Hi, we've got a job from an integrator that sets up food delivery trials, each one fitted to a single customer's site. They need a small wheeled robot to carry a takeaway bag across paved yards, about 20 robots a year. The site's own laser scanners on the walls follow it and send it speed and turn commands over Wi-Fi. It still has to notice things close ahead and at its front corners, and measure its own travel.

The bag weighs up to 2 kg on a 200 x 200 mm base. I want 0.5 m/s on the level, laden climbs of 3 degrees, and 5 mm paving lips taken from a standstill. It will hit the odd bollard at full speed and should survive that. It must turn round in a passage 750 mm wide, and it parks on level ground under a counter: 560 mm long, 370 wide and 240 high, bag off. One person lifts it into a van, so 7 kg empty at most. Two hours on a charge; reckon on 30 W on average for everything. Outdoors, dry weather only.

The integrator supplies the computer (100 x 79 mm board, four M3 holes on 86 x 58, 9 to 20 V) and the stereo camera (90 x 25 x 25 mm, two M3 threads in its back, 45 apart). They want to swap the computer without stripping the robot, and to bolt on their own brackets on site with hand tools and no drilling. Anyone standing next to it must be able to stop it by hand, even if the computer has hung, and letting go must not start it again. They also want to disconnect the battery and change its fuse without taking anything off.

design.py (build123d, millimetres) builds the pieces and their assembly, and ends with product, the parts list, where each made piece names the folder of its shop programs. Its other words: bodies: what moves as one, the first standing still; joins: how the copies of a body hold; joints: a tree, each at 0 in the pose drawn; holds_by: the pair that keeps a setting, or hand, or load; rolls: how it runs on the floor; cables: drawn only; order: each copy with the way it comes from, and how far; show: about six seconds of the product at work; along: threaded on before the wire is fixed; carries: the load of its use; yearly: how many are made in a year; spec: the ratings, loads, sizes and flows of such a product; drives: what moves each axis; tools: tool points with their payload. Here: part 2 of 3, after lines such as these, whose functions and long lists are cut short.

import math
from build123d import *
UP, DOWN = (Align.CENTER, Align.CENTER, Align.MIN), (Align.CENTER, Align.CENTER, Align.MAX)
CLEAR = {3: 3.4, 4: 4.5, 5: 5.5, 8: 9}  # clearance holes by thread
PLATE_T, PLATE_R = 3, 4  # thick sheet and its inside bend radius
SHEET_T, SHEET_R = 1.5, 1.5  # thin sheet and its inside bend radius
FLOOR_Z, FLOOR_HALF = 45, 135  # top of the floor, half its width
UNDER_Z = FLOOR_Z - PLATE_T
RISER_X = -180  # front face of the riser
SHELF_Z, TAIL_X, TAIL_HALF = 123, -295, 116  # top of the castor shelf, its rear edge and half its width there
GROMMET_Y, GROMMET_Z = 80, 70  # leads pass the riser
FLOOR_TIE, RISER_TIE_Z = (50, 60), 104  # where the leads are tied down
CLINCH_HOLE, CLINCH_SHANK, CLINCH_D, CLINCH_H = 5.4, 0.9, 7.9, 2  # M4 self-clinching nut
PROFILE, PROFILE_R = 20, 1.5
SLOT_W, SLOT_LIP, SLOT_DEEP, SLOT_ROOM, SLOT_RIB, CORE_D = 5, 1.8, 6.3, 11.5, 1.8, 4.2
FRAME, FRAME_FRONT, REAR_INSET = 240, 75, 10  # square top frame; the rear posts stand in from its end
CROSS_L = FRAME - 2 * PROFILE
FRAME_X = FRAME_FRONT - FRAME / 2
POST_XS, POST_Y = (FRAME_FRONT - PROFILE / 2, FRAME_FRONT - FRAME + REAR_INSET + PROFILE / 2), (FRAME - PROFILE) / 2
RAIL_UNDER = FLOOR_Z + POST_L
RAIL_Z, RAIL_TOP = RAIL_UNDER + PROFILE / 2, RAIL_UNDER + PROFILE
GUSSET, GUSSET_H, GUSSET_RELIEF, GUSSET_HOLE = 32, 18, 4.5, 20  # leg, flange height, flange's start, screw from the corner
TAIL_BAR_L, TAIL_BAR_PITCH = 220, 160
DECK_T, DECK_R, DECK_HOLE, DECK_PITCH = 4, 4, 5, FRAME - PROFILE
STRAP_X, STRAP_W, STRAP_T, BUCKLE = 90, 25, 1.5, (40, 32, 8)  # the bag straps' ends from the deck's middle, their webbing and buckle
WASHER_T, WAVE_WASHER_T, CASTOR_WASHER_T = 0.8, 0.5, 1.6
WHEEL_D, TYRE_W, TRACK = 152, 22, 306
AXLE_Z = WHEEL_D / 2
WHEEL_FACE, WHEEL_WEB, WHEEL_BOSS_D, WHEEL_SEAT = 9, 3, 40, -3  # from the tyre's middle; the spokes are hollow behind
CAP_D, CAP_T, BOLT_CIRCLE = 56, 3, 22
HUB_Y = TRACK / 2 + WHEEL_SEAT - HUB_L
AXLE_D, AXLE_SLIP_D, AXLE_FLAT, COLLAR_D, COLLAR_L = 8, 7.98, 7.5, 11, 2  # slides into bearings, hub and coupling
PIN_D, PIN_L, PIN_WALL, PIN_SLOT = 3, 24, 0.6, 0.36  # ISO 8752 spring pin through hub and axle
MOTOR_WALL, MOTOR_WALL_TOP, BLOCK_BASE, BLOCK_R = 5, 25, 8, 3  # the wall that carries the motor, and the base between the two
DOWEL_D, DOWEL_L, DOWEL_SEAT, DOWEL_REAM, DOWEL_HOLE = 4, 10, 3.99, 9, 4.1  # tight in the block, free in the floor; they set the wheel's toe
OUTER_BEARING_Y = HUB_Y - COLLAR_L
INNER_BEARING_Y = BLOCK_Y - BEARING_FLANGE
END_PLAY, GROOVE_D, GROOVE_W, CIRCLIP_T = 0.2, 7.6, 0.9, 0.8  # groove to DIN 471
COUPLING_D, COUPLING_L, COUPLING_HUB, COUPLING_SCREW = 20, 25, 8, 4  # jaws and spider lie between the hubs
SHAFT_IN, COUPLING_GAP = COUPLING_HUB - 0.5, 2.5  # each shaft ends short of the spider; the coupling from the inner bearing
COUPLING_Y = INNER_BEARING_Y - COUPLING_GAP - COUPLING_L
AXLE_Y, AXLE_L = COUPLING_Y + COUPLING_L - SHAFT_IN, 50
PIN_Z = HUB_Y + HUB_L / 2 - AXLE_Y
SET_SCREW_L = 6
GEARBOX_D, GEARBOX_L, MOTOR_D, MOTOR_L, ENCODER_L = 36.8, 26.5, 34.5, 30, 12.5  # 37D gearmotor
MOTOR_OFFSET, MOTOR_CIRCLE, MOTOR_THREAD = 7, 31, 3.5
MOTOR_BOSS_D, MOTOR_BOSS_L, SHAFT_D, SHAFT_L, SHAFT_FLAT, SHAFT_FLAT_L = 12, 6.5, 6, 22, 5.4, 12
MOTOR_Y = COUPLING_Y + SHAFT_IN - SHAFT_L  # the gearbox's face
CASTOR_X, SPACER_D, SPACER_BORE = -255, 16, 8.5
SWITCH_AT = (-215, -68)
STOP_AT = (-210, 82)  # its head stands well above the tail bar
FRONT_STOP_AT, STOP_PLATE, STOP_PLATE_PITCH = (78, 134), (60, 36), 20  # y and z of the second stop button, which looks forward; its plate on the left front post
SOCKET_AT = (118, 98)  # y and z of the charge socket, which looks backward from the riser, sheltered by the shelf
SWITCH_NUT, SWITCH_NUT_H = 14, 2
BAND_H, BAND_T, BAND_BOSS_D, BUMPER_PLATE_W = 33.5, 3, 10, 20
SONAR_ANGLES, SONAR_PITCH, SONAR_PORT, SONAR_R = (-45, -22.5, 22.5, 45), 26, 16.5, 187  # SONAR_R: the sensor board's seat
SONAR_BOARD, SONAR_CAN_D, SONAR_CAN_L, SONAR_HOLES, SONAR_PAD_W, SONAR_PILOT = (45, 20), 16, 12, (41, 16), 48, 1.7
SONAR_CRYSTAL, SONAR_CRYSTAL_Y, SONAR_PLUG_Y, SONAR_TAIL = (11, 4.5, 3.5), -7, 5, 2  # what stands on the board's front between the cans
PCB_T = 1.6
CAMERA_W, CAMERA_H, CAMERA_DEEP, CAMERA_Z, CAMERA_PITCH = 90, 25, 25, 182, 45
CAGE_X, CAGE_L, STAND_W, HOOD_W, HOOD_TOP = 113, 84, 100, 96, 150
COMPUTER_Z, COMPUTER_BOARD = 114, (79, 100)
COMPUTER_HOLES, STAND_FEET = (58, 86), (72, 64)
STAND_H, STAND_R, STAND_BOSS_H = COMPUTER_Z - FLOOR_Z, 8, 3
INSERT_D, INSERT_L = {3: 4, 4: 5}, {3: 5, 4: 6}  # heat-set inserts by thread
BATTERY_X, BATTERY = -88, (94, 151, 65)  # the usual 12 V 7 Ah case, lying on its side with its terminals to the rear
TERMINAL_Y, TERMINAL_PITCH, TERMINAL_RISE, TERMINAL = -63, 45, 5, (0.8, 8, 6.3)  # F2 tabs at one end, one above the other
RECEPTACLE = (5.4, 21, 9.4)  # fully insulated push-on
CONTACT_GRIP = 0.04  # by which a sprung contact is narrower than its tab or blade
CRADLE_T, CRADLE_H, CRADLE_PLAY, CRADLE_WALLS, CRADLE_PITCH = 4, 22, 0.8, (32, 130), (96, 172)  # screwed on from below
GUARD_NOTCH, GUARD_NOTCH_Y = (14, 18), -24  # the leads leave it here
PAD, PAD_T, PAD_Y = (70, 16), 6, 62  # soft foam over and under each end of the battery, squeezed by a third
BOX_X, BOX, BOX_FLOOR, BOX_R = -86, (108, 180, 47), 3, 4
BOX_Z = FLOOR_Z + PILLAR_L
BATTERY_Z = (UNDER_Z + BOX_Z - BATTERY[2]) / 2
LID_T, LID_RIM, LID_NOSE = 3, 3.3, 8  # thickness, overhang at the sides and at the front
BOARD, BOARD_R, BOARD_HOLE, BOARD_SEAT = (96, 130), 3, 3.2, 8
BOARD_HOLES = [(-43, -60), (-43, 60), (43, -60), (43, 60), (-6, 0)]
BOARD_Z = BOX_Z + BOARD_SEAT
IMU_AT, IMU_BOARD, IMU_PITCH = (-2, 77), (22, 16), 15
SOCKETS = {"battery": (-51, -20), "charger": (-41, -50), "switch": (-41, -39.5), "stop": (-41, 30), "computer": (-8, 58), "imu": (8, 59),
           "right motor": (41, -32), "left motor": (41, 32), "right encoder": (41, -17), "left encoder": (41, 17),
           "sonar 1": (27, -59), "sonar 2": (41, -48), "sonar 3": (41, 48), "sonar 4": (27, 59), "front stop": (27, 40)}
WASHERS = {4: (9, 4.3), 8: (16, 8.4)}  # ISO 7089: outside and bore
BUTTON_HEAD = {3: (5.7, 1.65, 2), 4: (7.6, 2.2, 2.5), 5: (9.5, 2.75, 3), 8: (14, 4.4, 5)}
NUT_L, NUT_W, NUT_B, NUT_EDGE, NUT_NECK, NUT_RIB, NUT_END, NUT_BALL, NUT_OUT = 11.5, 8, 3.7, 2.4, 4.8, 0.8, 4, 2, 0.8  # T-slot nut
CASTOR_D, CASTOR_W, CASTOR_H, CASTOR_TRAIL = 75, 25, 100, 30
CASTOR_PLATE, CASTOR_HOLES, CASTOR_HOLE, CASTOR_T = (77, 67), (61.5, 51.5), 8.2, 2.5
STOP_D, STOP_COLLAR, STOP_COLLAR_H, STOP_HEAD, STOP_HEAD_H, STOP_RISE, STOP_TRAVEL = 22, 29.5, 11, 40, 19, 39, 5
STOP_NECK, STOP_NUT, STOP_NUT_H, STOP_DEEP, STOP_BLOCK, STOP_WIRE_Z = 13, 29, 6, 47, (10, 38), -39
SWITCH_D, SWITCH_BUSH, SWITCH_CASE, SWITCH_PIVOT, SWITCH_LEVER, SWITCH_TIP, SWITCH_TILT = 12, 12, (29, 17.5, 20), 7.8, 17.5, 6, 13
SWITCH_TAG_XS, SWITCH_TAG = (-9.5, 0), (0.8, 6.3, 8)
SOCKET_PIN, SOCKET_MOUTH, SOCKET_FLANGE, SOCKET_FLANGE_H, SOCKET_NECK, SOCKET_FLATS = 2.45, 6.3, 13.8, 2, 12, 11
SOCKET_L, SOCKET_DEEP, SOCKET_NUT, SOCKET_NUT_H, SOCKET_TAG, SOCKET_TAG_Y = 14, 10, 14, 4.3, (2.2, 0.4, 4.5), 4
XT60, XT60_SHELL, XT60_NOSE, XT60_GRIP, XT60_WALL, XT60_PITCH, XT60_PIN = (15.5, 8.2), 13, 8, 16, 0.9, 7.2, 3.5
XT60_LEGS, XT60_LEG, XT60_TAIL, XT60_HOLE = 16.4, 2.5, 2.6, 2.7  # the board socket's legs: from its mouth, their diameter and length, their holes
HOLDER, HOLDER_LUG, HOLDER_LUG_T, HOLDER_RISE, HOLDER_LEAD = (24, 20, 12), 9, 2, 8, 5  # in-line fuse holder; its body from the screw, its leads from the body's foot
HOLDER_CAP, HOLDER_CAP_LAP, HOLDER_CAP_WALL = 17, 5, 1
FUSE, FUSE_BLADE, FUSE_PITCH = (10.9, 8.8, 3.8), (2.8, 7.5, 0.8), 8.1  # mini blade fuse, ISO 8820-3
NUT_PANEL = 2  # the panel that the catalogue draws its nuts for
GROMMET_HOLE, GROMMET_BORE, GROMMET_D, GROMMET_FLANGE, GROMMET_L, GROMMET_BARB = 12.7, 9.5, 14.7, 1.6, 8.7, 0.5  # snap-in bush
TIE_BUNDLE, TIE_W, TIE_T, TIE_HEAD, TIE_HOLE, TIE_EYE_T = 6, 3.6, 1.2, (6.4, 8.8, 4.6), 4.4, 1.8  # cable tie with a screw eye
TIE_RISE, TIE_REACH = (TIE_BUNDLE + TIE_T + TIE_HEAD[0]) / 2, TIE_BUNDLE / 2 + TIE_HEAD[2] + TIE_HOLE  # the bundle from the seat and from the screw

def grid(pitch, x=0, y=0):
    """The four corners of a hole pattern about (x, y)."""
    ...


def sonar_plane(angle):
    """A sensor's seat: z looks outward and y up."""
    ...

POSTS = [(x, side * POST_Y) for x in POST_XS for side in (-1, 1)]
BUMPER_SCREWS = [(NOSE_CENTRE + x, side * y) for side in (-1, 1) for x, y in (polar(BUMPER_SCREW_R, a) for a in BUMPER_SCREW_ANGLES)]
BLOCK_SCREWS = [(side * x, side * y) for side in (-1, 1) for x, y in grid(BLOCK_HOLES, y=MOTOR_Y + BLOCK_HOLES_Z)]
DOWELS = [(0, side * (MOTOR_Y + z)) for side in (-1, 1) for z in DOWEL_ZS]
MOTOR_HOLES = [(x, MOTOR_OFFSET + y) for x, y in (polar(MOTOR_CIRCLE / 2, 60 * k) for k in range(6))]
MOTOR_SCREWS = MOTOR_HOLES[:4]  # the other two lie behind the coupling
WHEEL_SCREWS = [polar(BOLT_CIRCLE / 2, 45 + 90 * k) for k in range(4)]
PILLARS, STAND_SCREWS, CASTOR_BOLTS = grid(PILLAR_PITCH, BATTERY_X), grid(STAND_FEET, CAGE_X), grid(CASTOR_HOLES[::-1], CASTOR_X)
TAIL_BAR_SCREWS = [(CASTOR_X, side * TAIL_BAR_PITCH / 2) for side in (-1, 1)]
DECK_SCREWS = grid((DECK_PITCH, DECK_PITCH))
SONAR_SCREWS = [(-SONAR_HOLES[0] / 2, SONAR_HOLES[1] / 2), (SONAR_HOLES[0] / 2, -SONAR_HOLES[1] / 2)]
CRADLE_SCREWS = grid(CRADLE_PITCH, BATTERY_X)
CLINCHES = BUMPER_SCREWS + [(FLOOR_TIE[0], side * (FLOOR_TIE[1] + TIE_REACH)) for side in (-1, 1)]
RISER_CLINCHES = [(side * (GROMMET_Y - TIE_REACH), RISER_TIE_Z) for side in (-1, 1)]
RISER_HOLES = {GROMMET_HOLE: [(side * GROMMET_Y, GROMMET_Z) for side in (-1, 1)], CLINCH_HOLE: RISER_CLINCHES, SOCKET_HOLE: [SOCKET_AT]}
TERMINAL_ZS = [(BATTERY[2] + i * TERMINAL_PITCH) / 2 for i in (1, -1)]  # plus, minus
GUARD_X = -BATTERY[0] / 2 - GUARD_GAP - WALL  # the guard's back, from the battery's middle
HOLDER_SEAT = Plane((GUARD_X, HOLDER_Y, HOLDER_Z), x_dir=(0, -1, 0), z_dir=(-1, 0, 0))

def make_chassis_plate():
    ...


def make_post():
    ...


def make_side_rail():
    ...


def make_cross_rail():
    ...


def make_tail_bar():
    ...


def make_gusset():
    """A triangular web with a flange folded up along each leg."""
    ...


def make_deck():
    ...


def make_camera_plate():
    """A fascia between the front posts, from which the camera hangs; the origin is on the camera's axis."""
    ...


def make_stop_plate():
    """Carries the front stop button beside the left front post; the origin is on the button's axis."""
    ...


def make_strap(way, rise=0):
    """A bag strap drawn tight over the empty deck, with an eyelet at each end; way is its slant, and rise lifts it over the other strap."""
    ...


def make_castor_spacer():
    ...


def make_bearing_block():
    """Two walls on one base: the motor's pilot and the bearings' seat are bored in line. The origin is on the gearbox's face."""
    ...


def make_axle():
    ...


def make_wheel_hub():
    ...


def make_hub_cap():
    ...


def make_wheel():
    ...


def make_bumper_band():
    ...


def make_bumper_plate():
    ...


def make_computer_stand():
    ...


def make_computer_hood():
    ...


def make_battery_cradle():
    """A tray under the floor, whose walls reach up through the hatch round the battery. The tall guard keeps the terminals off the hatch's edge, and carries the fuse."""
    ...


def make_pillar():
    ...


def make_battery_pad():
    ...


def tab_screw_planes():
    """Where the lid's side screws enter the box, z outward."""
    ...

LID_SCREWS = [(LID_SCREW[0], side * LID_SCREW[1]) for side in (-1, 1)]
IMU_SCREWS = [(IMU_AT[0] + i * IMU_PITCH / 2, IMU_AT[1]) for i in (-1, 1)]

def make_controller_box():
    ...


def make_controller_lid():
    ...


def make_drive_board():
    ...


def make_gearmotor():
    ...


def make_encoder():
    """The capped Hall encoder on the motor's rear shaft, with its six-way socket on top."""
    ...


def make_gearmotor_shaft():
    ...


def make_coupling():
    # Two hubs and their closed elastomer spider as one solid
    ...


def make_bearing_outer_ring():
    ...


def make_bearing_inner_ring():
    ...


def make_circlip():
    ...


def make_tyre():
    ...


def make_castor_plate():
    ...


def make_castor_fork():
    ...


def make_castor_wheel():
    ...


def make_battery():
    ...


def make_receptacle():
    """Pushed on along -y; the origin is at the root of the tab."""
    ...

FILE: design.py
# The fuse and its holder share an origin: z is the screw that holds the lug, and y is up
STANDING, HANGING = (Align.CENTER, Align.MIN, Align.CENTER), (Align.CENTER, Align.MAX, Align.CENTER)
HOLDER_MOUTH = (0, HOLDER_RISE + HOLDER[1], HOLDER_LUG_T + HOLDER[2] / 2)


def make_fuse_holder():
    with BuildPart() as holder:
        with Locations(HOLDER_MOUTH):
            Box(*HOLDER, align=HANGING)
            fillet(holder.edges().filter_by(Axis.Y), 2)
            with GridLocations(FUSE_PITCH, 0, 2, 1):
                Box(*FUSE_BLADE[:2], FUSE_BLADE[2] - CONTACT_GRIP, align=HANGING, mode=Mode.SUBTRACT)
        with BuildSketch():
            with Locations((0, HOLDER_RISE / 2)):
                SlotCenterToCenter(HOLDER_RISE, HOLDER_LUG, rotation=90)
            Circle(CLEAR[3] / 2, mode=Mode.SUBTRACT)
        extrude(amount=HOLDER_LUG_T)
    return holder.part


def make_fuse_holder_cap():
    with BuildPart() as cap:
        with Locations(Pos(HOLDER_MOUTH) * Pos(0, -HOLDER_CAP_LAP)):
            Box(HOLDER[0] + 2 * HOLDER_CAP_WALL, HOLDER_CAP, HOLDER[2] + 2 * HOLDER_CAP_WALL, align=STANDING)
            fillet(cap.edges().filter_by(Axis.Y), 2)
            Box(HOLDER[0], HOLDER_CAP - HOLDER_CAP_WALL, HOLDER[2], align=STANDING, mode=Mode.SUBTRACT)
    return cap.part


def make_fuse():
    with BuildPart() as fuse:
        with Locations(HOLDER_MOUTH):
            Box(*FUSE, align=STANDING)
            with GridLocations(FUSE_PITCH, 0, 2, 1):
                Box(*FUSE_BLADE, align=HANGING)
    return fuse.part


def xt60_outline(inset=0):
    """The XT60's section, keyed by two bevelled corners on the minus side."""
    with BuildSketch(mode=Mode.PRIVATE) as section:
        Rectangle(XT60[0] - 2 * inset, XT60[1] - 2 * inset)
        chamfer(section.vertices().group_by(Axis.X)[-1], 2.5 - 0.6 * inset)
    return section.sketch


def make_battery_socket():
    """Lies on the drive board; z points out of its mouth and y up."""
    shell, mouth = xt60_outline(), xt60_outline(XT60_WALL)
    with BuildPart() as socket:
        extrude(shell, amount=-XT60_SHELL)
        extrude(mouth, amount=-XT60_NOSE, mode=Mode.SUBTRACT)
        with GridLocations(XT60_PITCH, 0, 2, 1):
            with Locations((0, 0, -XT60_LEGS)):
                with Locations((0, 0, -XT60_PIN / 2)):
                    Cylinder(XT60_PIN / 2, XT60_LEGS + XT60_PIN / 2 - 1, align=UP)
                Cylinder(XT60_LEG / 2, XT60[1] / 2 + XT60_TAIL, rotation=(90, 0, 0), align=UP)  # down through the board
    return socket.part


def make_battery_plug():
    grip, nose = xt60_outline(), xt60_outline(XT60_WALL)
    with BuildPart() as plug:
        extrude(grip, amount=XT60_GRIP)
        extrude(nose, amount=-XT60_NOSE)
        with GridLocations(XT60_PITCH, 0, 2, 1):
            Cylinder(XT60_PIN / 2, XT60_NOSE, align=DOWN, mode=Mode.SUBTRACT)
    return plug.part


def make_computer_board():
    with BuildPart() as board:
        with BuildSketch():
            RectangleRounded(*COMPUTER_BOARD, 2)
        extrude(amount=PCB_T)
        with Locations(*grid(COMPUTER_HOLES)):
            Hole(BOARD_HOLE / 2)
    return board.part


def make_computer_module():
    """The processor module under its finned sink and fan."""
    with BuildPart() as module:
        with Locations((12, 0, PCB_T)):
            Box(45, 70, 7, align=UP)
            Box(40, 60, 21, align=UP)
            with Locations((0, 0, 11)):
                with GridLocations(0, 5, 1, 11):
                    Box(40, 2.5, 10, align=UP, mode=Mode.SUBTRACT)
            with Locations((0, 0, 21)):
                Box(40, 40, 5, align=UP)
                Cylinder(18, 5, align=UP, mode=Mode.SUBTRACT)
                Cylinder(8, 4, align=UP)
    return module.part


# The computer's sockets, as y, width and height: power, two USB stacks and Ethernet
PORTS = {"power": (28, 9, 11), "controller": (11, 14, 15), "camera": (-7, 14, 15), "network": (-26, 16, 14)}


def make_computer_ports():
    with BuildPart() as ports:
        for y, width, height in PORTS.values():
            with Locations((-COMPUTER_BOARD[0] / 2, y, PCB_T)):
                Box(17, width, height, align=(Align.MIN, Align.CENTER, Align.MIN))
    return ports.part


def make_camera():
    """Looks along z from its back, which has two M3 threads."""
    with BuildPart() as camera:
        with BuildSketch():
            SlotOverall(CAMERA_W, CAMERA_H)
        extrude(amount=CAMERA_DEEP)
        fillet(camera.edges().group_by(Axis.Z)[0], 3)
        with BuildSketch(Plane.XY.offset(CAMERA_DEEP)):
            SlotOverall(CAMERA_W - 3, CAMERA_H - 3)
        extrude(amount=-2, mode=Mode.SUBTRACT)
        with GridLocations(CAMERA_PITCH, 0, 2, 1):
            Cylinder(1.5, 4, align=UP, mode=Mode.SUBTRACT)
    return camera.part


def make_camera_window():
    with BuildPart() as window:
        with BuildSketch(Plane.XY.offset(CAMERA_DEEP)):
            SlotOverall(CAMERA_W - 3, CAMERA_H - 3)
        extrude(amount=-2)
        for x, d in ((-32.5, 8), (-11, 10), (17.5, 8), (32.5, 7)):  # two imagers, projector and colour lens
            with Locations((x, 0, CAMERA_DEEP)):
                Cylinder(d / 2, 0.8, align=DOWN, mode=Mode.SUBTRACT)
    return window.part


def make_sonar_board():
    with BuildPart() as board:
        Box(*SONAR_BOARD, PCB_T, align=DOWN)
        with Locations(*grid(SONAR_HOLES)):
            Hole(1.2)
        with Locations((0, SONAR_PLUG_Y, -PCB_T)):
            Box(12.4, 5.8, 7, align=DOWN)  # keyed four-way socket
            with GridLocations(2.5, 0, 4, 1):
                Cylinder(0.6, PCB_T + SONAR_TAIL, align=UP)  # its solder tails
        with BuildSketch():
            with Locations((0, SONAR_CRYSTAL_Y)):
                SlotOverall(*SONAR_CRYSTAL[:2])
        extrude(amount=SONAR_CRYSTAL[2])
    return board.part


def make_sonar_cans():
    with BuildPart() as cans:
        with GridLocations(SONAR_PITCH, 0, 2, 1):
            Cylinder(SONAR_CAN_D / 2, SONAR_CAN_L, align=UP)
            with Locations((0, 0, SONAR_CAN_L)):
                Cylinder(SONAR_CAN_D / 2 - 2, 2, align=DOWN, mode=Mode.SUBTRACT)
    return cans.part


def make_sonar_mesh():
    with BuildPart() as mesh:
        with Locations((0, 0, SONAR_CAN_L - 2)):
            with GridLocations(SONAR_PITCH, 0, 2, 1):
                Cylinder(SONAR_CAN_D / 2 - 2, 1.5, align=UP)
    return mesh.part


def make_imu():
    with BuildPart() as imu:
        Box(*IMU_BOARD, PCB_T, align=UP)
        with GridLocations(IMU_PITCH, 0, 2, 1):
            Hole(BOARD_HOLE / 2)
        with Locations((0, 2, PCB_T)):
            Box(4, 4, 1, align=UP)
        with Locations((0, -5.5, PCB_T)):
            Box(8, 4, 5, align=UP)  # keyed four-way socket
    return imu.part


def make_stop_body():
    with BuildPart() as body:
        Cylinder(STOP_COLLAR / 2, STOP_COLLAR_H, align=UP)
        fillet(body.edges().group_by(Axis.Z)[-1], 1.2)
        Cylinder(STOP_D / 2, STOP_NECK, align=DOWN)
        with Locations((0, 0, STOP_COLLAR_H)):
            Cylinder(0.41 * STOP_D + 0.15, 2 * STOP_TRAVEL + 2, mode=Mode.SUBTRACT)  # the head's stem slides here
    return body.part


def make_stop_head():
    with BuildPart() as head:
        with Locations((0, 0, STOP_RISE)):
            Cylinder(STOP_HEAD / 2, STOP_HEAD_H, align=DOWN)
        fillet(head.edges().group_by(Axis.Z)[-1], 0.5 * STOP_HEAD_H)
        fillet(head.edges().group_by(Axis.Z)[0], 1.5)
        with Locations((0, 0, STOP_COLLAR_H - 0.8)):
            Cylinder(0.41 * STOP_D, STOP_RISE - STOP_COLLAR_H - 2, align=UP)
    return head.part


def make_stop_nut():
    with BuildPart() as nut:
        with BuildSketch(Plane.XY.offset(-NUT_PANEL)):
            Circle(STOP_NUT / 2)
            with PolarLocations(STOP_NUT / 2, 12):
                Circle(0.05 * STOP_NUT, mode=Mode.SUBTRACT)
            Circle(STOP_D / 2, mode=Mode.SUBTRACT)
        extrude(amount=-STOP_NUT_H)
    return nut.part


def make_stop_contacts():
    with BuildPart() as contacts:
        with Locations((0, 0, -STOP_NECK)):
            Box(STOP_COLLAR, STOP_COLLAR, 6, align=DOWN)  # coupling on the body's end
            fillet(contacts.edges().filter_by(Axis.Z), 2)
            with GridLocations(STOP_BLOCK[0], 0, 2, 1):
                Box(STOP_BLOCK[0] - 0.3, STOP_BLOCK[1], STOP_DEEP - STOP_NECK, align=DOWN)  # one block for each channel
        with Locations(*[(x, y, STOP_WIRE_Z) for x, y in grid(STOP_BLOCK)]):
            Box(4.5, 12, 4.5, mode=Mode.SUBTRACT)  # the wire goes in at the block's end
        with Locations(*[(x, y, -STOP_DEEP) for x, y in grid((STOP_BLOCK[0], STOP_BLOCK[1] - 10))]):
            Cylinder(3.25, 2, mode=Mode.SUBTRACT)  # sunk terminal screw
    return contacts.part


def make_switch_bush():
    with BuildPart() as bush:
        Box(*SWITCH_CASE[:2], 0.6, align=DOWN)  # steel cover over the case
        Cylinder(SWITCH_D / 2, SWITCH_BUSH, align=UP)
        chamfer(bush.edges().group_by(Axis.Z)[-1], 0.8)
        with Locations((0, 0, SWITCH_PIVOT - 0.4 * SWITCH_D)):
            Cylinder(0.36 * SWITCH_D + 0.05, SWITCH_BUSH, align=UP, mode=Mode.SUBTRACT)
    return bush.part


def make_switch_case():
    with BuildPart() as case:
        with Locations((0, 0, -0.6)):
            Box(SWITCH_CASE[0] - 0.4, SWITCH_CASE[1] - 0.4, SWITCH_CASE[2] - 0.6, align=DOWN)
        chamfer(case.edges().group_by(Axis.Z)[0], 1)
    return case.part


def make_switch_lever():
    reach = SWITCH_BUSH - SWITCH_PIVOT + SWITCH_LEVER - SWITCH_TIP / 2
    with BuildPart() as lever:
        with Locations(Location((0, 0, SWITCH_PIVOT), (0, -SWITCH_TILT, 0))):
            Sphere(0.36 * SWITCH_D)  # turns in the bush
            Cone(0.17 * SWITCH_D, SWITCH_TIP / 2, reach, align=UP)
            with Locations((0, 0, reach)):
                Sphere(SWITCH_TIP / 2)
    return lever.part


def make_switch_terminals():
    with BuildPart() as terminals:
        with Locations(*[(x, 0, -SWITCH_CASE[2]) for x in SWITCH_TAG_XS]):
            Box(*SWITCH_TAG, align=DOWN)
    return terminals.part


def make_socket_body():
    with BuildPart() as body:
        Cylinder(SOCKET_NECK / 2, SOCKET_L, align=DOWN)
        Box(SOCKET_NECK, SOCKET_FLATS, 2 * SOCKET_L, mode=Mode.INTERSECT)
        Cylinder(SOCKET_FLANGE / 2, SOCKET_FLANGE_H, align=UP)
        chamfer(body.edges().group_by(Axis.Z)[-1], 0.5)
        with Locations((0, 0, SOCKET_FLANGE_H)):
            Cylinder(SOCKET_MOUTH / 2, SOCKET_DEEP, align=DOWN, mode=Mode.SUBTRACT)
    return body.part


def make_socket_contacts():
    with BuildPart() as metal:
        with Locations((0, 0, SOCKET_FLANGE_H - SOCKET_DEEP)):
            Cylinder(SOCKET_PIN / 2, SOCKET_DEEP - 1, align=UP)
        with Locations(*[(0, y, -SOCKET_L) for y in (-SOCKET_TAG_Y, 0, SOCKET_TAG_Y)]):
            Box(*SOCKET_TAG, align=DOWN)
    return metal.part


def make_socket_nut():
    with BuildPart() as nut:
        with BuildSketch(Plane.XY.offset(-NUT_PANEL)):
            RegularPolygon(SOCKET_NUT / 2, 6, major_radius=False, rotation=30)
            Circle(SOCKET_NECK / 2 + 0.02, mode=Mode.SUBTRACT)
        extrude(amount=-SOCKET_NUT_H)
    return nut.part


def make_grommet():
    """A nylon bush whose four barbed fingers snap behind the panel."""
    neck, bore, catch = GROMMET_HOLE / 2 - 0.05, GROMMET_BORE / 2, -PLATE_T - 0.1
    with BuildPart() as grommet:
        with BuildSketch(Plane.XZ) as section:
            Polygon((bore, GROMMET_FLANGE), (GROMMET_D / 2, GROMMET_FLANGE), (GROMMET_D / 2, 0), (neck, 0), (neck, catch), (GROMMET_HOLE / 2 + GROMMET_BARB, catch),
                    (neck - 0.4, -GROMMET_L), (bore, -GROMMET_L), align=None)
            fillet(section.vertices().group_by(Axis.Y)[-1], 0.7)
        revolve(axis=Axis.Z)
        with PolarLocations(0, 2, angular_range=180):
            Box(GROMMET_D, 1.2, GROMMET_L, align=DOWN, mode=Mode.SUBTRACT)
    return grommet.part


def make_cable_tie():
    """Closed round a bundle that runs along y; its eye seats on x = -TIE_RISE."""
    r = TIE_BUNDLE / 2
    with BuildPart() as tie:
        with Locations((-r - TIE_T / 2, 0, -r - TIE_HEAD[2] / 2)):
            Box(*TIE_HEAD)
            fillet(tie.edges().filter_by(Axis.Z), TIE_HEAD[0] / 5)
            fillet(tie.faces().sort_by(Axis.Z)[0].edges(), TIE_T / 3)
            Box(TIE_T * 2, TIE_W + 0.6, TIE_HEAD[2], mode=Mode.SUBTRACT)  # the slot for the tail
            Box(TIE_T, TIE_W, TIE_HEAD[2])  # the tail, cut flush
        with BuildSketch(Plane.XZ):
            Circle(r + TIE_T)
            Rectangle(r + TIE_T, r + TIE_T, align=Align.MAX)
            Circle(r, mode=Mode.SUBTRACT)
            Rectangle(r, r, align=Align.MAX, mode=Mode.SUBTRACT)
        extrude(amount=TIE_W / 2, both=True)
        with BuildSketch(Plane((-TIE_RISE, 0, -TIE_REACH), (0, 1, 0), (1, 0, 0))):
            Circle(TIE_HOLE)
            Rectangle(1.4 * TIE_HOLE, TIE_HOLE + 1, align=(Align.CENTER, Align.MIN))
            Circle(TIE_HOLE / 2, mode=Mode.SUBTRACT)
        extrude(amount=TIE_EYE_T)
    return tie.part


# Fasteners


def make_button_screw(d, length):
    head, height, key = BUTTON_HEAD[d]
    with BuildPart() as screw:
        with BuildSketch(Plane.XZ):
            with BuildLine():
                Polyline((0.65 * key, height), (0, height), (0, -length), (0.4 * d, -length), (d / 2, 0.1 * d - length), (d / 2, 0), (head / 2, 0), (head / 2, 0.15 * height))
                RadiusArc((head / 2, 0.15 * height), (0.65 * key, height), -0.65 * head)
            make_face()
        revolve(axis=Axis.Z)
        with BuildSketch(Plane.XY.offset(height)):
            RegularPolygon(key / 2, 6, major_radius=False)
        extrude(amount=-0.6 * height, mode=Mode.SUBTRACT)
    return screw.part


def make_set_screw():
    with BuildPart() as screw:
        Cylinder(2, SET_SCREW_L, align=DOWN)
        chamfer(screw.edges().group_by(Axis.Z)[0], 0.45)
        with BuildSketch():
            RegularPolygon(1, 6, major_radius=False)
        extrude(amount=-2.3, mode=Mode.SUBTRACT)
    return screw.part


def make_tapping_screw():  # 2.2 x 6.5
    with BuildPart() as screw:
        with BuildSketch(Plane.XZ):
            Polygon((0, -6.5), (0.2, -6.5), (1.1, -4.7), (1.1, 0), (2.1, 0), (2.1, 1), (1.4, 1.8), (0, 1.8), align=None)
        revolve(axis=Axis.Z)
    return screw.part


def make_spring_pin():
    with BuildPart() as pin:
        Cylinder(PIN_D / 2, PIN_L)
        chamfer(pin.edges().filter_by(GeomType.CIRCLE), PIN_WALL / 2)
        Hole(PIN_D / 2 - PIN_WALL)
        Box(PIN_D, PIN_SLOT, PIN_L, align=(Align.MIN, Align.CENTER, Align.CENTER), mode=Mode.SUBTRACT)  # the slot lies in the line of the load
    return pin.part


def make_dowel():
    with BuildPart() as dowel:
        Cylinder(DOWEL_D / 2, DOWEL_L, align=UP)
        chamfer(dowel.edges().filter_by(GeomType.CIRCLE), 0.1 * DOWEL_D)
    return dowel.part


def make_slot_nut():
    low = NUT_W / 2 - (NUT_B - NUT_EDGE)
    half = [(low, -NUT_B), (NUT_W / 2, -NUT_EDGE), (NUT_W / 2, 0), (NUT_NECK / 2, 0), (NUT_NECK / 2, NUT_RIB)]
    with BuildPart() as nut:
        with BuildSketch(Plane.YZ.offset(-NUT_END)):
            Polygon(*half, *[(-y, z) for y, z in reversed(half)], align=None)
        extrude(amount=NUT_L)
        with Locations((NUT_L - NUT_END - NUT_BALL / 2 - 0.6, 0, NUT_BALL / 2 - NUT_B - NUT_OUT)):
            Sphere(NUT_BALL / 2)  # the sprung ball, which presses on the groove's floor
        Cylinder(2, 4 * NUT_B, mode=Mode.SUBTRACT)
    return nut.part


def make_hex_nut(d, across, height, collar=0):
    """collar: the height of a lock nut's nylon ring."""
    with BuildPart() as nut:
        with BuildSketch():
            RegularPolygon(across / 2, 6, major_radius=False)
        extrude(amount=height)
        if collar:
            with Locations((0, 0, height)):
                Cone(0.47 * across, 0.4 * across, collar, align=UP)
        Hole(d / 2)
    return nut.part


def make_clinch_nut():
    with BuildPart() as nut:
        Cylinder(CLINCH_D / 2, CLINCH_H, align=UP)
        Cylinder(CLINCH_HOLE / 2, CLINCH_SHANK, align=DOWN)
        Hole(2)
    return nut.part


def make_insert(d):
    with BuildPart() as insert:
        Cylinder(INSERT_D[d] / 2, INSERT_L[d], align=DOWN)
        Hole(d / 2)
    return insert.part


def make_washer(d, thickness):
    outside, bore = WASHERS[d]
    with BuildPart() as washer:
        Cylinder(outside / 2, thickness, align=UP)
        Hole(bore / 2)
    return washer.part


# Places

X, Y, Z = Vector(1, 0, 0), Vector(0, 1, 0), Vector(0, 0, 1)
SIDES = {"right": -1, "left": 1}
FLIP = Rot(180, 0, 0)


def on_axle(side, y):
    """On the axle, y from the middle: z points outward and y up."""
    return Plane((0, side * y, AXLE_Z), x_dir=X * -side, z_dir=Y * side).location


def on_flat(side, y, flat):
    """A set screw whose tip bears on a shaft's flat from above."""
    return Pos(0, side * y, AXLE_Z + flat + SET_SCREW_L)


def from_below(places, z=UNDER_Z):
    return [Pos(x, y, z) * FLIP for x, y in places]


def from_above(places, z):
    return [Pos(x, y, z) for x, y in places]


def frame_corners():
    """Each gusset as its corner, the way its flanges point, and for each leg its way and the bar that it lies on."""
    inner, corners = PROFILE / 2, []
    for i, (x, ahead) in enumerate(zip(POST_XS, (1, -1))):
        for j, side in enumerate((-1, 1)):
            post, cross, rail = f"Post-{2 * i + j + 1}", f"Cross rail-{i + 1}", f"Side rail-{j + 1}"
            corners += [((x - ahead * inner, side * (POST_Y - inner), RAIL_TOP), -Z, (X * -ahead, rail), (Y * -side, cross)),
                        ((x - ahead * inner, side * (POST_Y + inner), RAIL_UNDER), Y * -side, (X * -ahead, rail), (-Z, post)),
                        ((x + ahead * inner, side * (POST_Y - inner), RAIL_UNDER), X * -ahead, (Y * -side, cross), (-Z, post))]
    return corners


CORNERS = frame_corners()
GUSSETS = [Plane(at, x_dir=a if (inward.cross(a) - b).length < 0.1 else b, z_dir=inward).location for at, inward, (a, _), (b, _) in CORNERS]
# Each fastening in a slot: a plane on the bar's face with x along the slot, and the bar
GUSSET_SLOTS = [(Plane(Vector(at) + leg * GUSSET_HOLE + inward * PROFILE / 2, x_dir=leg, z_dir=out), bar) for at, inward, a, b in CORNERS for (leg, bar), (out, _) in ((a, b), (b, a))]
CAMERA_SLOTS = [(Plane((FRAME_FRONT, side * CAMERA_PITCH / 2, RAIL_Z), x_dir=Y, z_dir=X), "Cross rail-1") for side in (-1, 1)]
DECK_SLOTS = [(Plane((FRAME_X + x, y, RAIL_TOP), x_dir=X * -math.copysign(1, x), z_dir=Z), f"Side rail-{1 + (y > 0)}") for x, y in DECK_SCREWS]
TAIL_SLOTS = [(Plane((x, y, SHELF_Z), x_dir=Y, z_dir=-Z), "Tail bar-1") for x, y in TAIL_BAR_SCREWS]
STOP_SLOTS = [(Plane((FRAME_FRONT, POST_Y, FRONT_STOP_AT[1] + i * STOP_PLATE_PITCH / 2), x_dir=Z, z_dir=X), "Post-2") for i in (-1, 1)]
STRAP_SLOTS = [(Plane((x, y, RAIL_Z), x_dir=X, z_dir=Y * math.copysign(1, y)), f"Side rail-{1 + (y > 0)}") for x, y in grid((2 * STRAP_X, FRAME), FRAME_X)]
SLOTS = GUSSET_SLOTS + CAMERA_SLOTS + DECK_SLOTS + TAIL_SLOTS + STOP_SLOTS + STRAP_SLOTS
CAMERA_AT = Plane((FRAME_FRONT, 0, CAMERA_Z), x_dir=Y, z_dir=X).location
BOX_AT, LID_AT = Pos(BOX_X, 0, BOX_Z), Pos(BOX_X, 0, BOX_Z + BOX[2])
COMPUTER_AT, CASTOR_AT = Pos(CAGE_X, 0, COMPUTER_Z), Pos(CASTOR_X, 0, CASTOR_H)
SWITCH_PLACE, STOP_PLACE = Pos(*SWITCH_AT, SHELF_Z - PLATE_T), Pos(*STOP_AT, SHELF_Z)
STOP_PLATE_AT = Plane((FRAME_FRONT, *FRONT_STOP_AT), x_dir=Y, z_dir=X).location
STOP_PLACES = [STOP_PLACE, STOP_PLATE_AT * Pos(0, 0, PLATE_T)]  # rear, front
SOCKET_PLACE = Plane((RISER_X - PLATE_T, *SOCKET_AT), x_dir=Y, z_dir=-X).location
CRADLE_AT = Pos(BATTERY_X, 0, UNDER_Z)
HOLDER_AT = CRADLE_AT * HOLDER_SEAT.location
PLUG_AT = Plane((BOX_X + SOCKETS["battery"][0], SOCKETS["battery"][1], BOARD_Z + PCB_T + XT60[1] / 2), x_dir=-Y, z_dir=-X).location
TERMINALS = [Vector(BATTERY_X - BATTERY[0] / 2 - TERMINAL_RISE, TERMINAL_Y, BATTERY_Z + z) for z in TERMINAL_ZS]
BEARINGS = [place for side in (-1, 1) for place in (on_axle(side, OUTER_BEARING_Y), on_axle(side, INNER_BEARING_Y) * FLIP)]
SONARS = [sonar_plane(angle).location for angle in SONAR_ANGLES]
RISER_AT = Plane.YZ.offset(RISER_X).location
TIES = [*(Plane((*at, FLOOR_Z), x_dir=Y * -side, z_dir=Z) for at, side in zip(CLINCHES[-2:], (-1, 1))), *(Plane((RISER_X, *at), x_dir=Y * side, z_dir=X) for at, side in zip(RISER_CLINCHES, (-1, 1)))]
NUT_PLACES = [*from_below(CLINCHES), *from_above(CRADLE_SCREWS, FLOOR_Z), *(RISER_AT * place for place in from_below(RISER_CLINCHES, -PLATE_T))]
BOX_INSERTS = [BOX_AT * place for place in (*from_above(BOARD_HOLES + IMU_SCREWS, BOARD_SEAT), *from_above(LID_SCREWS, BOX[2]), *(p.location for p in tab_screw_planes()))]

if __name__ == "__main__":
    post, side_rail, cross_rail, gusset, slot_nut = make_post(), make_side_rail(), make_cross_rail(), make_gusset(), make_slot_nut()
    motor, encoder, shaft, coupling, dowel, spring_pin = make_gearmotor(), make_encoder(), make_gearmotor_shaft(), make_coupling(), make_dowel(), make_spring_pin()
    block, outer_ring, inner_ring, axle, circlip = make_bearing_block(), make_bearing_outer_ring(), make_bearing_inner_ring(), make_axle(), make_circlip()
    hub, wheel, tyre, cap, spacer, pillar = make_wheel_hub(), make_wheel(), make_tyre(), make_hub_cap(), make_castor_spacer(), make_pillar()
    sonar_board, sonar_cans, sonar_mesh, grommet = make_sonar_board(), make_sonar_cans(), make_sonar_mesh(), make_grommet()
    screw = {size: make_button_screw(*size) for size in ((3, 6), (3, 8), (3, 12), (4, 6), (4, 8), (4, 10), (4, 12), (4, 25), (4, 40), (5, 12), (8, 40))}
    set_screw, tapping_screw, clinch_nut = make_set_screw(), make_tapping_screw(), make_clinch_nut()
    washer, wave_washer, castor_washer = make_washer(4, WASHER_T), make_washer(4, WAVE_WASHER_T), make_washer(8, CASTOR_WASHER_T)
    tie, pad, receptacle = make_cable_tie(), make_battery_pad(), make_receptacle()
    stop_body, stop_head, stop_nut, stop_contacts = make_stop_body(), make_stop_head(), make_stop_nut(), make_stop_contacts()
    insert_m3, insert_m4, lock_nut = make_insert(3), make_insert(4), make_hex_nut(8, 13, 6.8, collar=2.4)
    both = SIDES.values()
    assembly = Compound(children=[
        Location() * make_chassis_plate(),  # Chassis plate-1
        *[place * clinch_nut for place in NUT_PLACES],  # Clinch nut
        *[RISER_AT * Pos(at) * grommet for at in RISER_HOLES[GROMMET_HOLE]],  # Grommet
        *[plane.location * Plane((TIE_REACH, 0, TIE_RISE), x_dir=Z, z_dir=X).location * tie for plane in TIES],  # Cable tie
        *[plane.offset(TIE_EYE_T).location * screw[4, 8] for plane in TIES],  # Tie screw
        *[place * post for place in from_above(POSTS, FLOOR_Z)],  # Post
        *[place * screw[5, 12] for place in from_below(POSTS)],  # Post screw with thread lock
        *[Location((FRAME_FRONT - FRAME, side * POST_Y, RAIL_Z), (0, 90, 0)) * side_rail for side in both],  # Side rail
        *[Location((x, -CROSS_L / 2, RAIL_Z), (-90, 0, 0)) * cross_rail for x in POST_XS],  # Cross rail
        *[place * gusset for place in GUSSETS],  # Gusset
        *[plane.offset(-SLOT_LIP).location * slot_nut for plane, _ in SLOTS],  # Slot nut
        *[plane.offset(SHEET_T).location * screw[4, 6] for plane, _ in GUSSET_SLOTS],  # Gusset screw with thread lock
        Pos(FRAME_X, 0, RAIL_TOP) * make_deck(),  # Deck-1
        *[plane.offset(DECK_T).location * washer for plane, _ in DECK_SLOTS],  # Deck washer
        *[plane.offset(DECK_T + WASHER_T).location * screw[4, 10] for plane, _ in DECK_SLOTS],  # Deck screw
        Pos(FRAME_X, 0, RAIL_TOP + DECK_T) * make_strap(1),  # Lower strap-1
        Pos(FRAME_X, 0, RAIL_TOP + DECK_T) * make_strap(-1, STRAP_T),  # Upper strap-1
        *[plane.offset(STRAP_T).location * screw[4, 6] for plane, _ in STRAP_SLOTS],  # Strap screw
        CAMERA_AT * make_camera_plate(),  # Camera plate-1
        CAMERA_AT * Pos(0, 0, PLATE_T) * make_camera(),  # Depth camera-1
        CAMERA_AT * Pos(0, 0, PLATE_T) * make_camera_window(),  # Depth camera window-1
        *[CAMERA_AT * Pos(side * CAMERA_PITCH / 2, 0) * FLIP * screw[3, 6] for side in both],  # Camera screw
        *[plane.offset(PLATE_T).location * screw[4, 8] for plane, _ in CAMERA_SLOTS],  # Camera plate screw
        STOP_PLATE_AT * make_stop_plate(),  # Stop plate-1
        *[plane.offset(PLATE_T).location * screw[4, 8] for plane, _ in STOP_SLOTS],  # Stop plate screw
        *[on_axle(side, MOTOR_Y) * motor for side in both],  # Gearmotor
        *[on_axle(side, MOTOR_Y) * encoder for side in both],  # Encoder
        *[on_axle(side, MOTOR_Y) * shaft for side in both],  # Gearmotor shaft
        *[on_axle(side, MOTOR_Y + MOTOR_WALL) * Pos(at) * screw[3, 8] for side in both for at in MOTOR_SCREWS],  # Motor screw with thread lock
        *[on_axle(side, COUPLING_Y) * coupling for side in both],  # Coupling
        *[on_axle(side, MOTOR_Y) * block for side in both],  # Bearing block
        *[place * dowel for place in from_above(DOWELS, UNDER_Z)],  # Block dowel
        *[place * screw[4, 10] for place in from_below(BLOCK_SCREWS)],  # Block screw with thread lock
        *[place * outer_ring for place in BEARINGS],  # Bearing outer ring
        *[place * inner_ring for place in BEARINGS],  # Bearing inner ring
        *[on_axle(side, AXLE_Y) * axle for side in both],  # Axle
        *[on_axle(side, INNER_BEARING_Y - END_PLAY - CIRCLIP_T) * circlip for side in both],  # Circlip
        *[on_axle(side, HUB_Y) * hub for side in both],  # Wheel hub
        *[on_flat(side, y, flat) * set_screw for side in both for y, flat in ((COUPLING_Y + COUPLING_SCREW, SHAFT_FLAT - SHAFT_D / 2), (COUPLING_Y + COUPLING_L - COUPLING_SCREW, AXLE_FLAT - AXLE_D / 2))],  # Set screw with thread lock
        *[Pos(0, side * (AXLE_Y + PIN_Z), AXLE_Z) * spring_pin for side in both],  # Hub spring pin
        *[on_axle(side, TRACK / 2) * wheel for side in both],  # Wheel
        *[on_axle(side, TRACK / 2) * tyre for side in both],  # Tyre
        *[on_axle(side, TRACK / 2 + WHEEL_FACE) * cap for side in both],  # Hub cap
        *[on_axle(side, TRACK / 2 + WHEEL_FACE + CAP_T) * Pos(at) * screw[4, 25] for side in both for at in WHEEL_SCREWS],  # Wheel screw with thread lock
        CASTOR_AT * Rot(0, 0, 90) * make_castor_plate(),  # Castor plate-1
        CASTOR_AT * make_castor_fork(),  # Castor fork-1
        CASTOR_AT * make_castor_wheel(),  # Castor wheel-1
        *[place * spacer for place in from_above(CASTOR_BOLTS, CASTOR_H)],  # Castor spacer
        *[place * screw[8, 40] for place in from_below(CASTOR_BOLTS, CASTOR_H - CASTOR_T)],  # Castor bolt
        *[place * castor_washer for place in from_above(CASTOR_BOLTS, SHELF_Z)],  # Castor washer
        *[place * lock_nut for place in from_above(CASTOR_BOLTS, SHELF_Z + CASTOR_WASHER_T)],  # Castor nut
        Location((CASTOR_X, -TAIL_BAR_L / 2, SHELF_Z + PROFILE / 2), (-90, 0, 0)) * make_tail_bar(),  # Tail bar-1
        *[plane.offset(PLATE_T).location * screw[4, 8] for plane, _ in TAIL_SLOTS],  # Tail bar screw
        SWITCH_PLACE * make_switch_bush(),  # Main switch bush-1
        SWITCH_PLACE * make_switch_case(),  # Main switch case-1
        SWITCH_PLACE * make_switch_lever(),  # Main switch lever-1
        SWITCH_PLACE * make_switch_terminals(),  # Main switch terminals-1
        SWITCH_PLACE * Pos(0, 0, PLATE_T) * make_hex_nut(SWITCH_D, SWITCH_NUT, SWITCH_NUT_H),  # Main switch nut-1
        *[place * stop_body for place in STOP_PLACES],  # Emergency stop body
        *[place * stop_head for place in STOP_PLACES],  # Emergency stop head
        *[place * Pos(0, 0, NUT_PANEL - PLATE_T) * stop_nut for place in STOP_PLACES],  # Emergency stop nut
        *[place * stop_contacts for place in STOP_PLACES],  # Emergency stop contacts
        SOCKET_PLACE * make_socket_body(),  # Charge socket body-1
        SOCKET_PLACE * make_socket_contacts(),  # Charge socket contacts-1
        SOCKET_PLACE * Pos(0, 0, NUT_PANEL - PLATE_T) * make_socket_nut(),  # Charge socket nut-1
        Pos(0, 0, FLOOR_Z) * make_bumper_band(),  # Bumper band-1
        Pos(0, 0, FLOOR_Z + BAND_H) * make_bumper_plate(),  # Bumper plate-1
        *[place * screw[4, 40] for place in from_above(BUMPER_SCREWS, FLOOR_Z + BAND_H + SHEET_T)],  # Bumper screw with thread lock
        *[place * sonar_board for place in SONARS],  # Ultrasonic sensor board
        *[place * sonar_cans for place in SONARS],  # Ultrasonic sensor cans
        *[place * sonar_mesh for place in SONARS],  # Ultrasonic sensor mesh
        *[place * Pos(*at, -PCB_T) * FLIP * tapping_screw for place in SONARS for at in SONAR_SCREWS],  # Sensor screw
        Pos(CAGE_X, 0, FLOOR_Z) * make_computer_stand(),  # Computer stand-1
        *[place * insert_m4 for place in from_below(STAND_SCREWS, FLOOR_Z)],  # Stand insert
        *[place * screw[4, 10] for place in from_below(STAND_SCREWS)],  # Stand screw
        COMPUTER_AT * make_computer_board(),  # Computer board-1
        COMPUTER_AT * make_computer_module(),  # Computer module-1
        COMPUTER_AT * make_computer_ports(),  # Computer ports-1
        COMPUTER_AT * Pos(0, 0, PCB_T) * make_computer_hood(),  # Computer hood-1
        *[COMPUTER_AT * place * insert_m3 for place in from_below(grid(COMPUTER_HOLES), PCB_T)],  # Hood insert
        *[COMPUTER_AT * place * screw[3, 12] for place in from_below(grid(COMPUTER_HOLES), -STAND_BOSS_H - LID_T)],  # Hood screw
        CRADLE_AT * make_battery_cradle(),  # Battery cradle-1

        *[place * screw[4, 10] for place in from_below(CRADLE_SCREWS, UNDER_Z - CRADLE_T)],  # Cradle screw with thread lock
        Pos(BATTERY_X, 0, BATTERY_Z) * make_battery(),  # Battery-1
        *[Pos(at) * receptacle for at in TERMINALS],  # Battery receptacle
        HOLDER_AT * insert_m3,  # Cradle insert-1
        HOLDER_AT * make_fuse_holder(),  # Fuse holder-1
        HOLDER_AT * make_fuse_holder_cap(),  # Fuse holder cap-1
        HOLDER_AT * make_fuse(),  # Main fuse-1
        HOLDER_AT * Pos(0, 0, HOLDER_LUG_T) * screw[3, 6],  # Fuse holder screw-1
        PLUG_AT * make_battery_plug(),  # Battery plug-1
        PLUG_AT * make_battery_socket(),  # Battery socket-1
        *[Pos(BATTERY_X, side * PAD_Y, z) * pad for z in (BOX_Z - PAD_T, UNDER_Z) for side in both],  # Battery pad
        *[place * pillar for place in from_above(PILLARS, FLOOR_Z)],  # Pillar
        *[place * screw[4, 12] for place in from_below(PILLARS) + from_above(PILLARS, BOX_Z + BOX_FLOOR + WAVE_WASHER_T)],  # Pillar screw
        *[place * wave_washer for place in from_above(PILLARS, BOX_Z + BOX_FLOOR)],  # Pillar spring washer
        BOX_AT * make_controller_box(),  # Controller box-1
        *[place * insert_m3 for place in BOX_INSERTS],  # Box insert
        Pos(BOX_X, 0, BOARD_Z) * make_drive_board(),  # Drive board-1
        BOX_AT * Pos(*IMU_AT, BOARD_SEAT) * make_imu(),  # Inertial sensor-1
        *[BOX_AT * place * screw[3, 6] for place in from_above(BOARD_HOLES + IMU_SCREWS, BOARD_SEAT + PCB_T)],  # Board screw
        LID_AT * make_controller_lid(),  # Controller lid-1
        *[place * screw[3, 8] for place in (*(LID_AT * p for p in from_above(LID_SCREWS, LID_T)), *(BOX_AT * p.offset(LID_RIM).location for p in tab_screw_planes()))],  # Lid screw
    ])


def copies(name, *numbers):
    return [f"{name}-{n}" for n in numbers]


def every(name, count):
    return copies(name, *range(1, count + 1))


def made(name, material, finish):
    return {"folder": name.lower().replace(" ", "_"), "material": material, "finish": finish}


def bought(name, material, finish, grams, **more):
    return {"bought": name, "material": material, "finish": finish, "grams": grams, **more}


def thread(male, d, pitch, start, end):
    return {"male": male, "d": d, "pitch": pitch, "from": list(start), "to": list(end)}


def put(names, way=None, travel=None, **more):
    return {"put": [names] if isinstance(names, str) else names, **({"from": list(way), "travel": travel} if way else {}), **more}


def group(name, *steps):
    return {"group": name, "steps": list(steps)}


def bar_with_nuts(bar, way, length):
    """A profile with all its nuts slid into their slots."""
    return group(bar, put(bar), put([f"Slot nut-{k + 1}" for k, (_, owner) in enumerate(SLOTS) if owner == bar], way, length))


def gusset_screw(k, leg):
    return put(f"Gusset screw with thread lock-{2 * k + leg + 1}", GUSSET_SLOTS[2 * k + leg][0].z_dir, 9)


def gusset_steps(k, leg):
    """A gusset, screwed by one leg to the bar that is there; its other leg is the stop for the next bar."""
    return [put(f"Gusset-{k + 1}", GUSSET_SLOTS[2 * k + leg][0].z_dir, 25), gusset_screw(k, leg)]


def frame_steps():
    """Each bar is screwed fast as it comes, against gussets that are already fast. Corner p has the gussets 3p, 3p + 1 and 3p + 2."""
    ends = [group(f"end {n}", put(f"@Cross rail-{n}"), *[step for p in (2 * n - 2, 2 * n - 1) for step in gusset_steps(3 * p, 1) + gusset_steps(3 * p + 2, 0)]) for n in (1, 2)]
    top = [put("@Side rail-1"), put("@end 1", Y, 20), gusset_screw(0, 0), put("@end 2", Y, 20), gusset_screw(6, 0), put("@Side rail-2", Y, 20), gusset_screw(3, 0), gusset_screw(9, 0)]
    posts = [step for p in range(4) for step in (*gusset_steps(3 * p + 1, 0), put(f"@Post-{p + 1}", -Z, 40), gusset_screw(3 * p + 1, 1), gusset_screw(3 * p + 2, 1))]
    stop = [put("Stop plate-1", X, 20), put(every("Stop plate screw", 2), X, 15), put(["Emergency stop body-2", "Emergency stop head-2"], X, 20),
            put("Emergency stop nut-2", -X, 15), put("Emergency stop contacts-2", -X, 15)]
    return [*ends, group("frame", *top, *posts, put("@camera", X, 20), put(every("Camera plate screw", 2), X, 35), *stop)]


def drive_steps(n, side):
    """Bearings, axle, coupling and motor go into their block on the bench; the unit is then set down on its dowels."""
    out = Y * side
    rings = [[f"Bearing outer ring-{k}", f"Bearing inner ring-{k}"] for k in (2 * n - 1, 2 * n)]
    pair, four = (2 * n - 1, 2 * n), range(4 * n - 3, 4 * n + 1)
    into_block = lambda back: {"path": [list(out * -back), [0, 0, 45]]}
    return [group(f"drive {n}", put(f"Bearing block-{n}"), put(copies("Block dowel", *pair), -Z, 15), put(rings[0], out, 15), put(rings[1], **into_block(10)), put(f"Axle-{n}", out, 45),
                  put(f"Circlip-{n}", **into_block(15)), put(f"Coupling-{n}", **into_block(SHAFT_IN + 1)),
                  put([f"Gearmotor-{n}", f"Encoder-{n}", f"Gearmotor shaft-{n}"], -out, 30), put(copies("Motor screw with thread lock", *four), out, 15),
                  put(copies("Set screw with thread lock", *pair), Z, 25), put(f"Wheel hub-{n}", out, 25), put(f"Hub spring pin-{n}", Z, 30)),
            put(f"@drive {n}", Z, 90), put(copies("Block screw with thread lock", *four), -Z, 15)]


def wheel_steps(n, side):
    out = Y * side
    return [group(f"wheel {n}", put(f"Wheel-{n}"), put(f"Tyre-{n}", out, 30)), put(f"@wheel {n}", out, 30), put(f"Hub cap-{n}", out, 15),
            put(copies("Wheel screw with thread lock", *range(4 * n - 3, 4 * n + 1)), out, 30)]


def sonar_steps(n):
    inward = -sonar_plane(SONAR_ANGLES[n - 1]).z_dir
    return [put([f"Ultrasonic sensor {part}-{n}" for part in ("board", "cans", "mesh")], inward, 25), put(copies("Sensor screw", 2 * n - 1, 2 * n), inward, 15)]


def cable(d, colour, *points):
    """points: a place and the way that the cable runs there."""
    return {"d": d, "finish": f"{colour} plastic", "through": [["chassis", list(at), list(Vector(way).normalized())] for at, way in points]}


def to_socket(name, way, z=None, aside=0):
    """The last bend of a lead, down into its socket on the drive board; aside: its pin from the socket's middle."""
    x, y = SOCKETS[name]
    end = Vector(BOX_X + x, y + aside, BOARD_Z + PCB_T + 7)
    top = z or end.Z + 14
    return [(Vector(end.X, end.Y, top) - Vector(way).normalized() * (top - end.Z), way), (end, -Z)]


def motor_cables(name, side):
    y, top = side * (MOTOR_Y - GEARBOX_L - MOTOR_L - ENCODER_L / 2), AXLE_Z + MOTOR_OFFSET + MOTOR_D / 2 + 2
    return [cable(3.5, "red", ((4, y, top), Z), ((0, y + side * 10, 128), (-0.4, side * 0.6, 1)), *to_socket(f"{name} motor", -X)),
            cable(3, "black", ((-4, y, top), Z), ((-10, y + side * 3, 128), (-0.3, side * 0.2, 1)), *to_socket(f"{name} encoder", -X))]


def sonar_cable(n, colour, pair):
    """One of a sensor's two twisted pairs: in a slack loop over the nose, through the tie on the floor, past the motor, and up to the box."""
    angle = SONAR_ANGLES[n - 1]
    plane, side, apart, outer = sonar_plane(angle), math.copysign(1, angle), 1.25 * pair, abs(angle) > 30
    loop = ((92 + apart, side * 98, 86 - 5 * pair), (-0.4, -side, 0)) if outer else ((116, side * (60 + apart), 92 - 6 * pair), -X)
    tied = (FLOOR_TIE[0], side * (FLOOR_TIE[1] + (1 if outer else -1)), FLOOR_Z + TIE_RISE - pair)
    y = SOCKETS[f"sonar {n}"][1] + side * apart
    return cable(2, colour, (plane.from_local_coords((side * 2 * apart, SONAR_PLUG_Y, -PCB_T - 7)), -plane.z_dir), loop, (tied, -X), ((28, y, 100), (-0.2, 0, 1)), ((-15, y, 144), (-1, 0, 0.3)),
                 *to_socket(f"sonar {n}", -X, aside=side * apart))


def port(name):
    y, _, height = PORTS[name]
    return CAGE_X - COMPUTER_BOARD[0] / 2, y, COMPUTER_Z + PCB_T + height / 2


def through_riser(side, dy, dz):
    """Through a grommet, and up the riser's front through its tie."""
    y, z = side * GROMMET_Y + dy, GROMMET_Z + dz
    return [((RISER_X - GROMMET_L - 1, y, z), X), ((RISER_X + 2, y, z), X), ((RISER_X + 14 - dz, y, GROMMET_Z + 12), Z), ((RISER_X + TIE_RISE - dz, y, RISER_TIE_Z + TIE_W), Z)]


def battery_cables():
    """Plus runs from its tab to the fuse and on to the plug, minus straight to the plug; all of it passes the hatch with the battery."""
    plus, minus = (at + Y * RECEPTACLE[1] for at in TERMINALS)
    fuse_in, fuse_out = ((HOLDER_AT * Pos(i * HOLDER[0] / 2, HOLDER_RISE + HOLDER_LEAD, HOLDER_MOUTH[2])).position for i in (1, -1))
    plug_plus, plug_minus = ((PLUG_AT * Pos(i * XT60_PITCH / 2, 0, XT60_GRIP)).position for i in (-1, 1))
    guard = BATTERY_X + GUARD_X
    return [cable(2.8, "red", (plus, Y), ((guard + 1, GUARD_NOTCH_Y + 1, 98), (-1, 0.8, -0.4)), (fuse_in, Y)),
            cable(2.8, "red", (fuse_out, Y), ((-160, 40, 100), Z), ((-171, 22, 118), (-0.2, -1, 0.3)), ((-171, -4, 126), (0.1, -1, 0.2)), (plug_plus, X)),
            cable(2.8, "black", (minus, Y), ((-140, -29, 72), Z), ((guard + 1, GUARD_NOTCH_Y - 4, 101), (-1, 0, 0.3)), ((-167, -26, 115), Z), (plug_minus, X))]


def stop_cable(channel, end):
    """One of the stop button's four cores: out of a contact block's end, under the blocks, and through the left grommet."""
    x, y, z = STOP_AT[0] + channel * STOP_BLOCK[0] / 2, STOP_AT[1] + end * STOP_BLOCK[1] / 2, SHELF_Z + STOP_WIRE_Z
    pin = 2 * channel + end
    return cable(1.6, "yellow" if channel < 0 else "blue", ((x, y - end * 5, z), Y * end), ((x, y + end * 8, z - 9), -Z), ((x + 1, y, GROMMET_Z - 3 + channel), (0.1, -end, 0)),
                 *through_riser(1, 0.9 * end, 0.9 * channel), ((-163, 50 + pin, 136), (0.3, -0.9, 1)), *to_socket("stop", X, 150, pin))


ALLOY, EXTRUDED, BAR = "aluminium 5052-H32", "aluminium 6063-T6", "aluminium 6061-T6"
RED, BLACK, SILVER, STAINLESS = "#d4312c plastic", "black plastic", "aluminium", "stainless steel"
GEARMOTOR = "gear motor 37 mm, 12 V, 131.25:1, 80 rpm, 0.44 N m, 1.77 N m and 5 A at stall, suppressed, encoder 64 counts a turn"
BEARING = "flanged ball bearing F608-2RS, 8 x 22 x 7"
CASTOR = "swivel castor, top plate 77 x 67, 75 x 25 rubber, 60 kg"
STOP = "emergency stop button 22 mm, 40 mm head, twist release, 2 NC"
FUSE_HOLDER = "in-line holder for a mini blade fuse, 32 V 20 A, with splash cap and screw lug"
SWITCH = "toggle switch M12, on-off, SPST, 10 A 250 V"
STRAPS = "pair of bag straps, 25 mm nylon webbing, side-release buckle, adjustable up to 1.2 m, M4 eyelet at each end"
SOCKET = "DC barrel socket, panel 5.5 x 2.5, M12, 24 V 5 A"
SONAR = "ultrasonic range sensor, 40 kHz, 5 V 15 mA, 45 x 20"
CAMERA = "stereo depth camera, 90 x 25 x 25, USB 5 V 0.7 A"
COMPUTER = "single-board computer with Wi-Fi, heat sink and fan, 100 x 79, 9 to 20 V 15 W"
# Thread lock is the medium, removable grade; it is kept away from the polycarbonate deck.
SCREWS = {"Post screw with thread lock": "M5x12", "Gusset screw with thread lock": "M4x6", "Bumper screw with thread lock": "M4x40", "Cradle screw with thread lock": "M4x10",
          "Motor screw with thread lock": "M3x8", "Block screw with thread lock": "M4x10", "Wheel screw with thread lock": "M4x25",
          "Deck screw": "M4x10", "Camera screw": "M3x6", "Camera plate screw": "M4x8", "Castor bolt": "M8x40", "Tail bar screw": "M4x8", "Tie screw": "M4x8",
          "Stand screw": "M4x10", "Hood screw": "M3x12", "Pillar screw": "M4x12", "Board screw": "M3x6", "Lid screw": "M3x8", "Fuse holder screw": "M3x6",
          "Stop plate screw": "M4x8", "Strap screw": "M4x6"}
DECK_CENTRE = [FRAME_X, 0, RAIL_TOP + DECK_T]
PAYLOAD_KG = 2

product = {
    "name": "Two-wheel delivery test robot",
    "yearly": 20,
    "pieces": {
        **{name: made(name, ALLOY, SILVER) for name in ("Chassis plate", "Gusset", "Camera plate", "Stop plate", "Bumper plate")},
        **{name: made(name, EXTRUDED, SILVER) for name in ("Post", "Side rail", "Cross rail", "Tail bar")},
        **{name: made(name, BAR, SILVER) for name in ("Bearing block", "Wheel hub", "Castor spacer", "Pillar")},
        **{name: made(name, "PA12", RED) for name in ("Bumper band", "Computer stand", "Computer hood", "Battery cradle", "Controller lid")},
        **{name: made(name, "PA12", BLACK) for name in ("Wheel", "Controller box")},
        "Deck": made("Deck", "PC", "translucent #dfe3ec plastic"),
        "Axle": made("Axle", "stainless steel 303", STAINLESS),
        "Hub cap": made("Hub cap", BAR, "red anodised"),
        "Battery pad": made("Battery pad", "foam", "black foam"),
        "Drive board": made("Drive board", "FR4", "green"),
        "Gearmotor": bought(GEARMOTOR, "steel", "zinc steel", 192, threads=[thread(False, 3, 0.5, (x, y, 0), (x, y, -MOTOR_THREAD)) for x, y in MOTOR_HOLES]),
        "Encoder": bought(GEARMOTOR, "pa6", BLACK, 12),
        "Gearmotor shaft": bought(GEARMOTOR, "steel", "steel", 6),
        "Coupling": bought("jaw coupling 20 x 25 with set screws, bores 6 and 8, 2 N m rated, 4 N m peak", "aluminium", SILVER, 17,
                           threads=[thread(False, 4, 0.7, (0, COUPLING_D / 2, z), (0, bore / 2, z)) for z, bore in ((COUPLING_SCREW, SHAFT_D), (COUPLING_L - COUPLING_SCREW, AXLE_D))]),
        "Bearing outer ring": bought(BEARING, "bearing steel", "steel", 10),
        "Bearing inner ring": bought(BEARING, "bearing steel", "steel", 3.5),
        "Circlip": bought("shaft circlip DIN 471 8 x 0.8, groove 7.6 x 0.9", "spring steel", "blackened spring steel", 0.235, flexible=True),
        "Hub spring pin": bought("slotted spring pin ISO 8752 3 x 24, heavy duty, 6.32 kN", "spring steel", "oiled spring steel", 0.8, flexible=True),
        "Block dowel": {"bought": f"ISO2338 {DOWEL_D}x{DOWEL_L}", "finish": STAINLESS},
        "Tyre": bought("solid push-on tyre, 6 inch, 152 x 22, ribbed tread, for a 135 mm rim bed", "rubber EPDM", "black rubber", 95),
        "Castor plate": bought(CASTOR, "zinc steel", "zinc steel", 153),
        "Castor fork": bought(CASTOR, "zinc steel", "zinc steel", 194),
        "Castor wheel": bought(CASTOR, "rubber", "grey", 92),
        "Battery": bought("LiFePO4 battery 12.8 V 6 Ah, 151 x 65 x 94, with protection board and thermistor", "ABS", BLACK, 800),
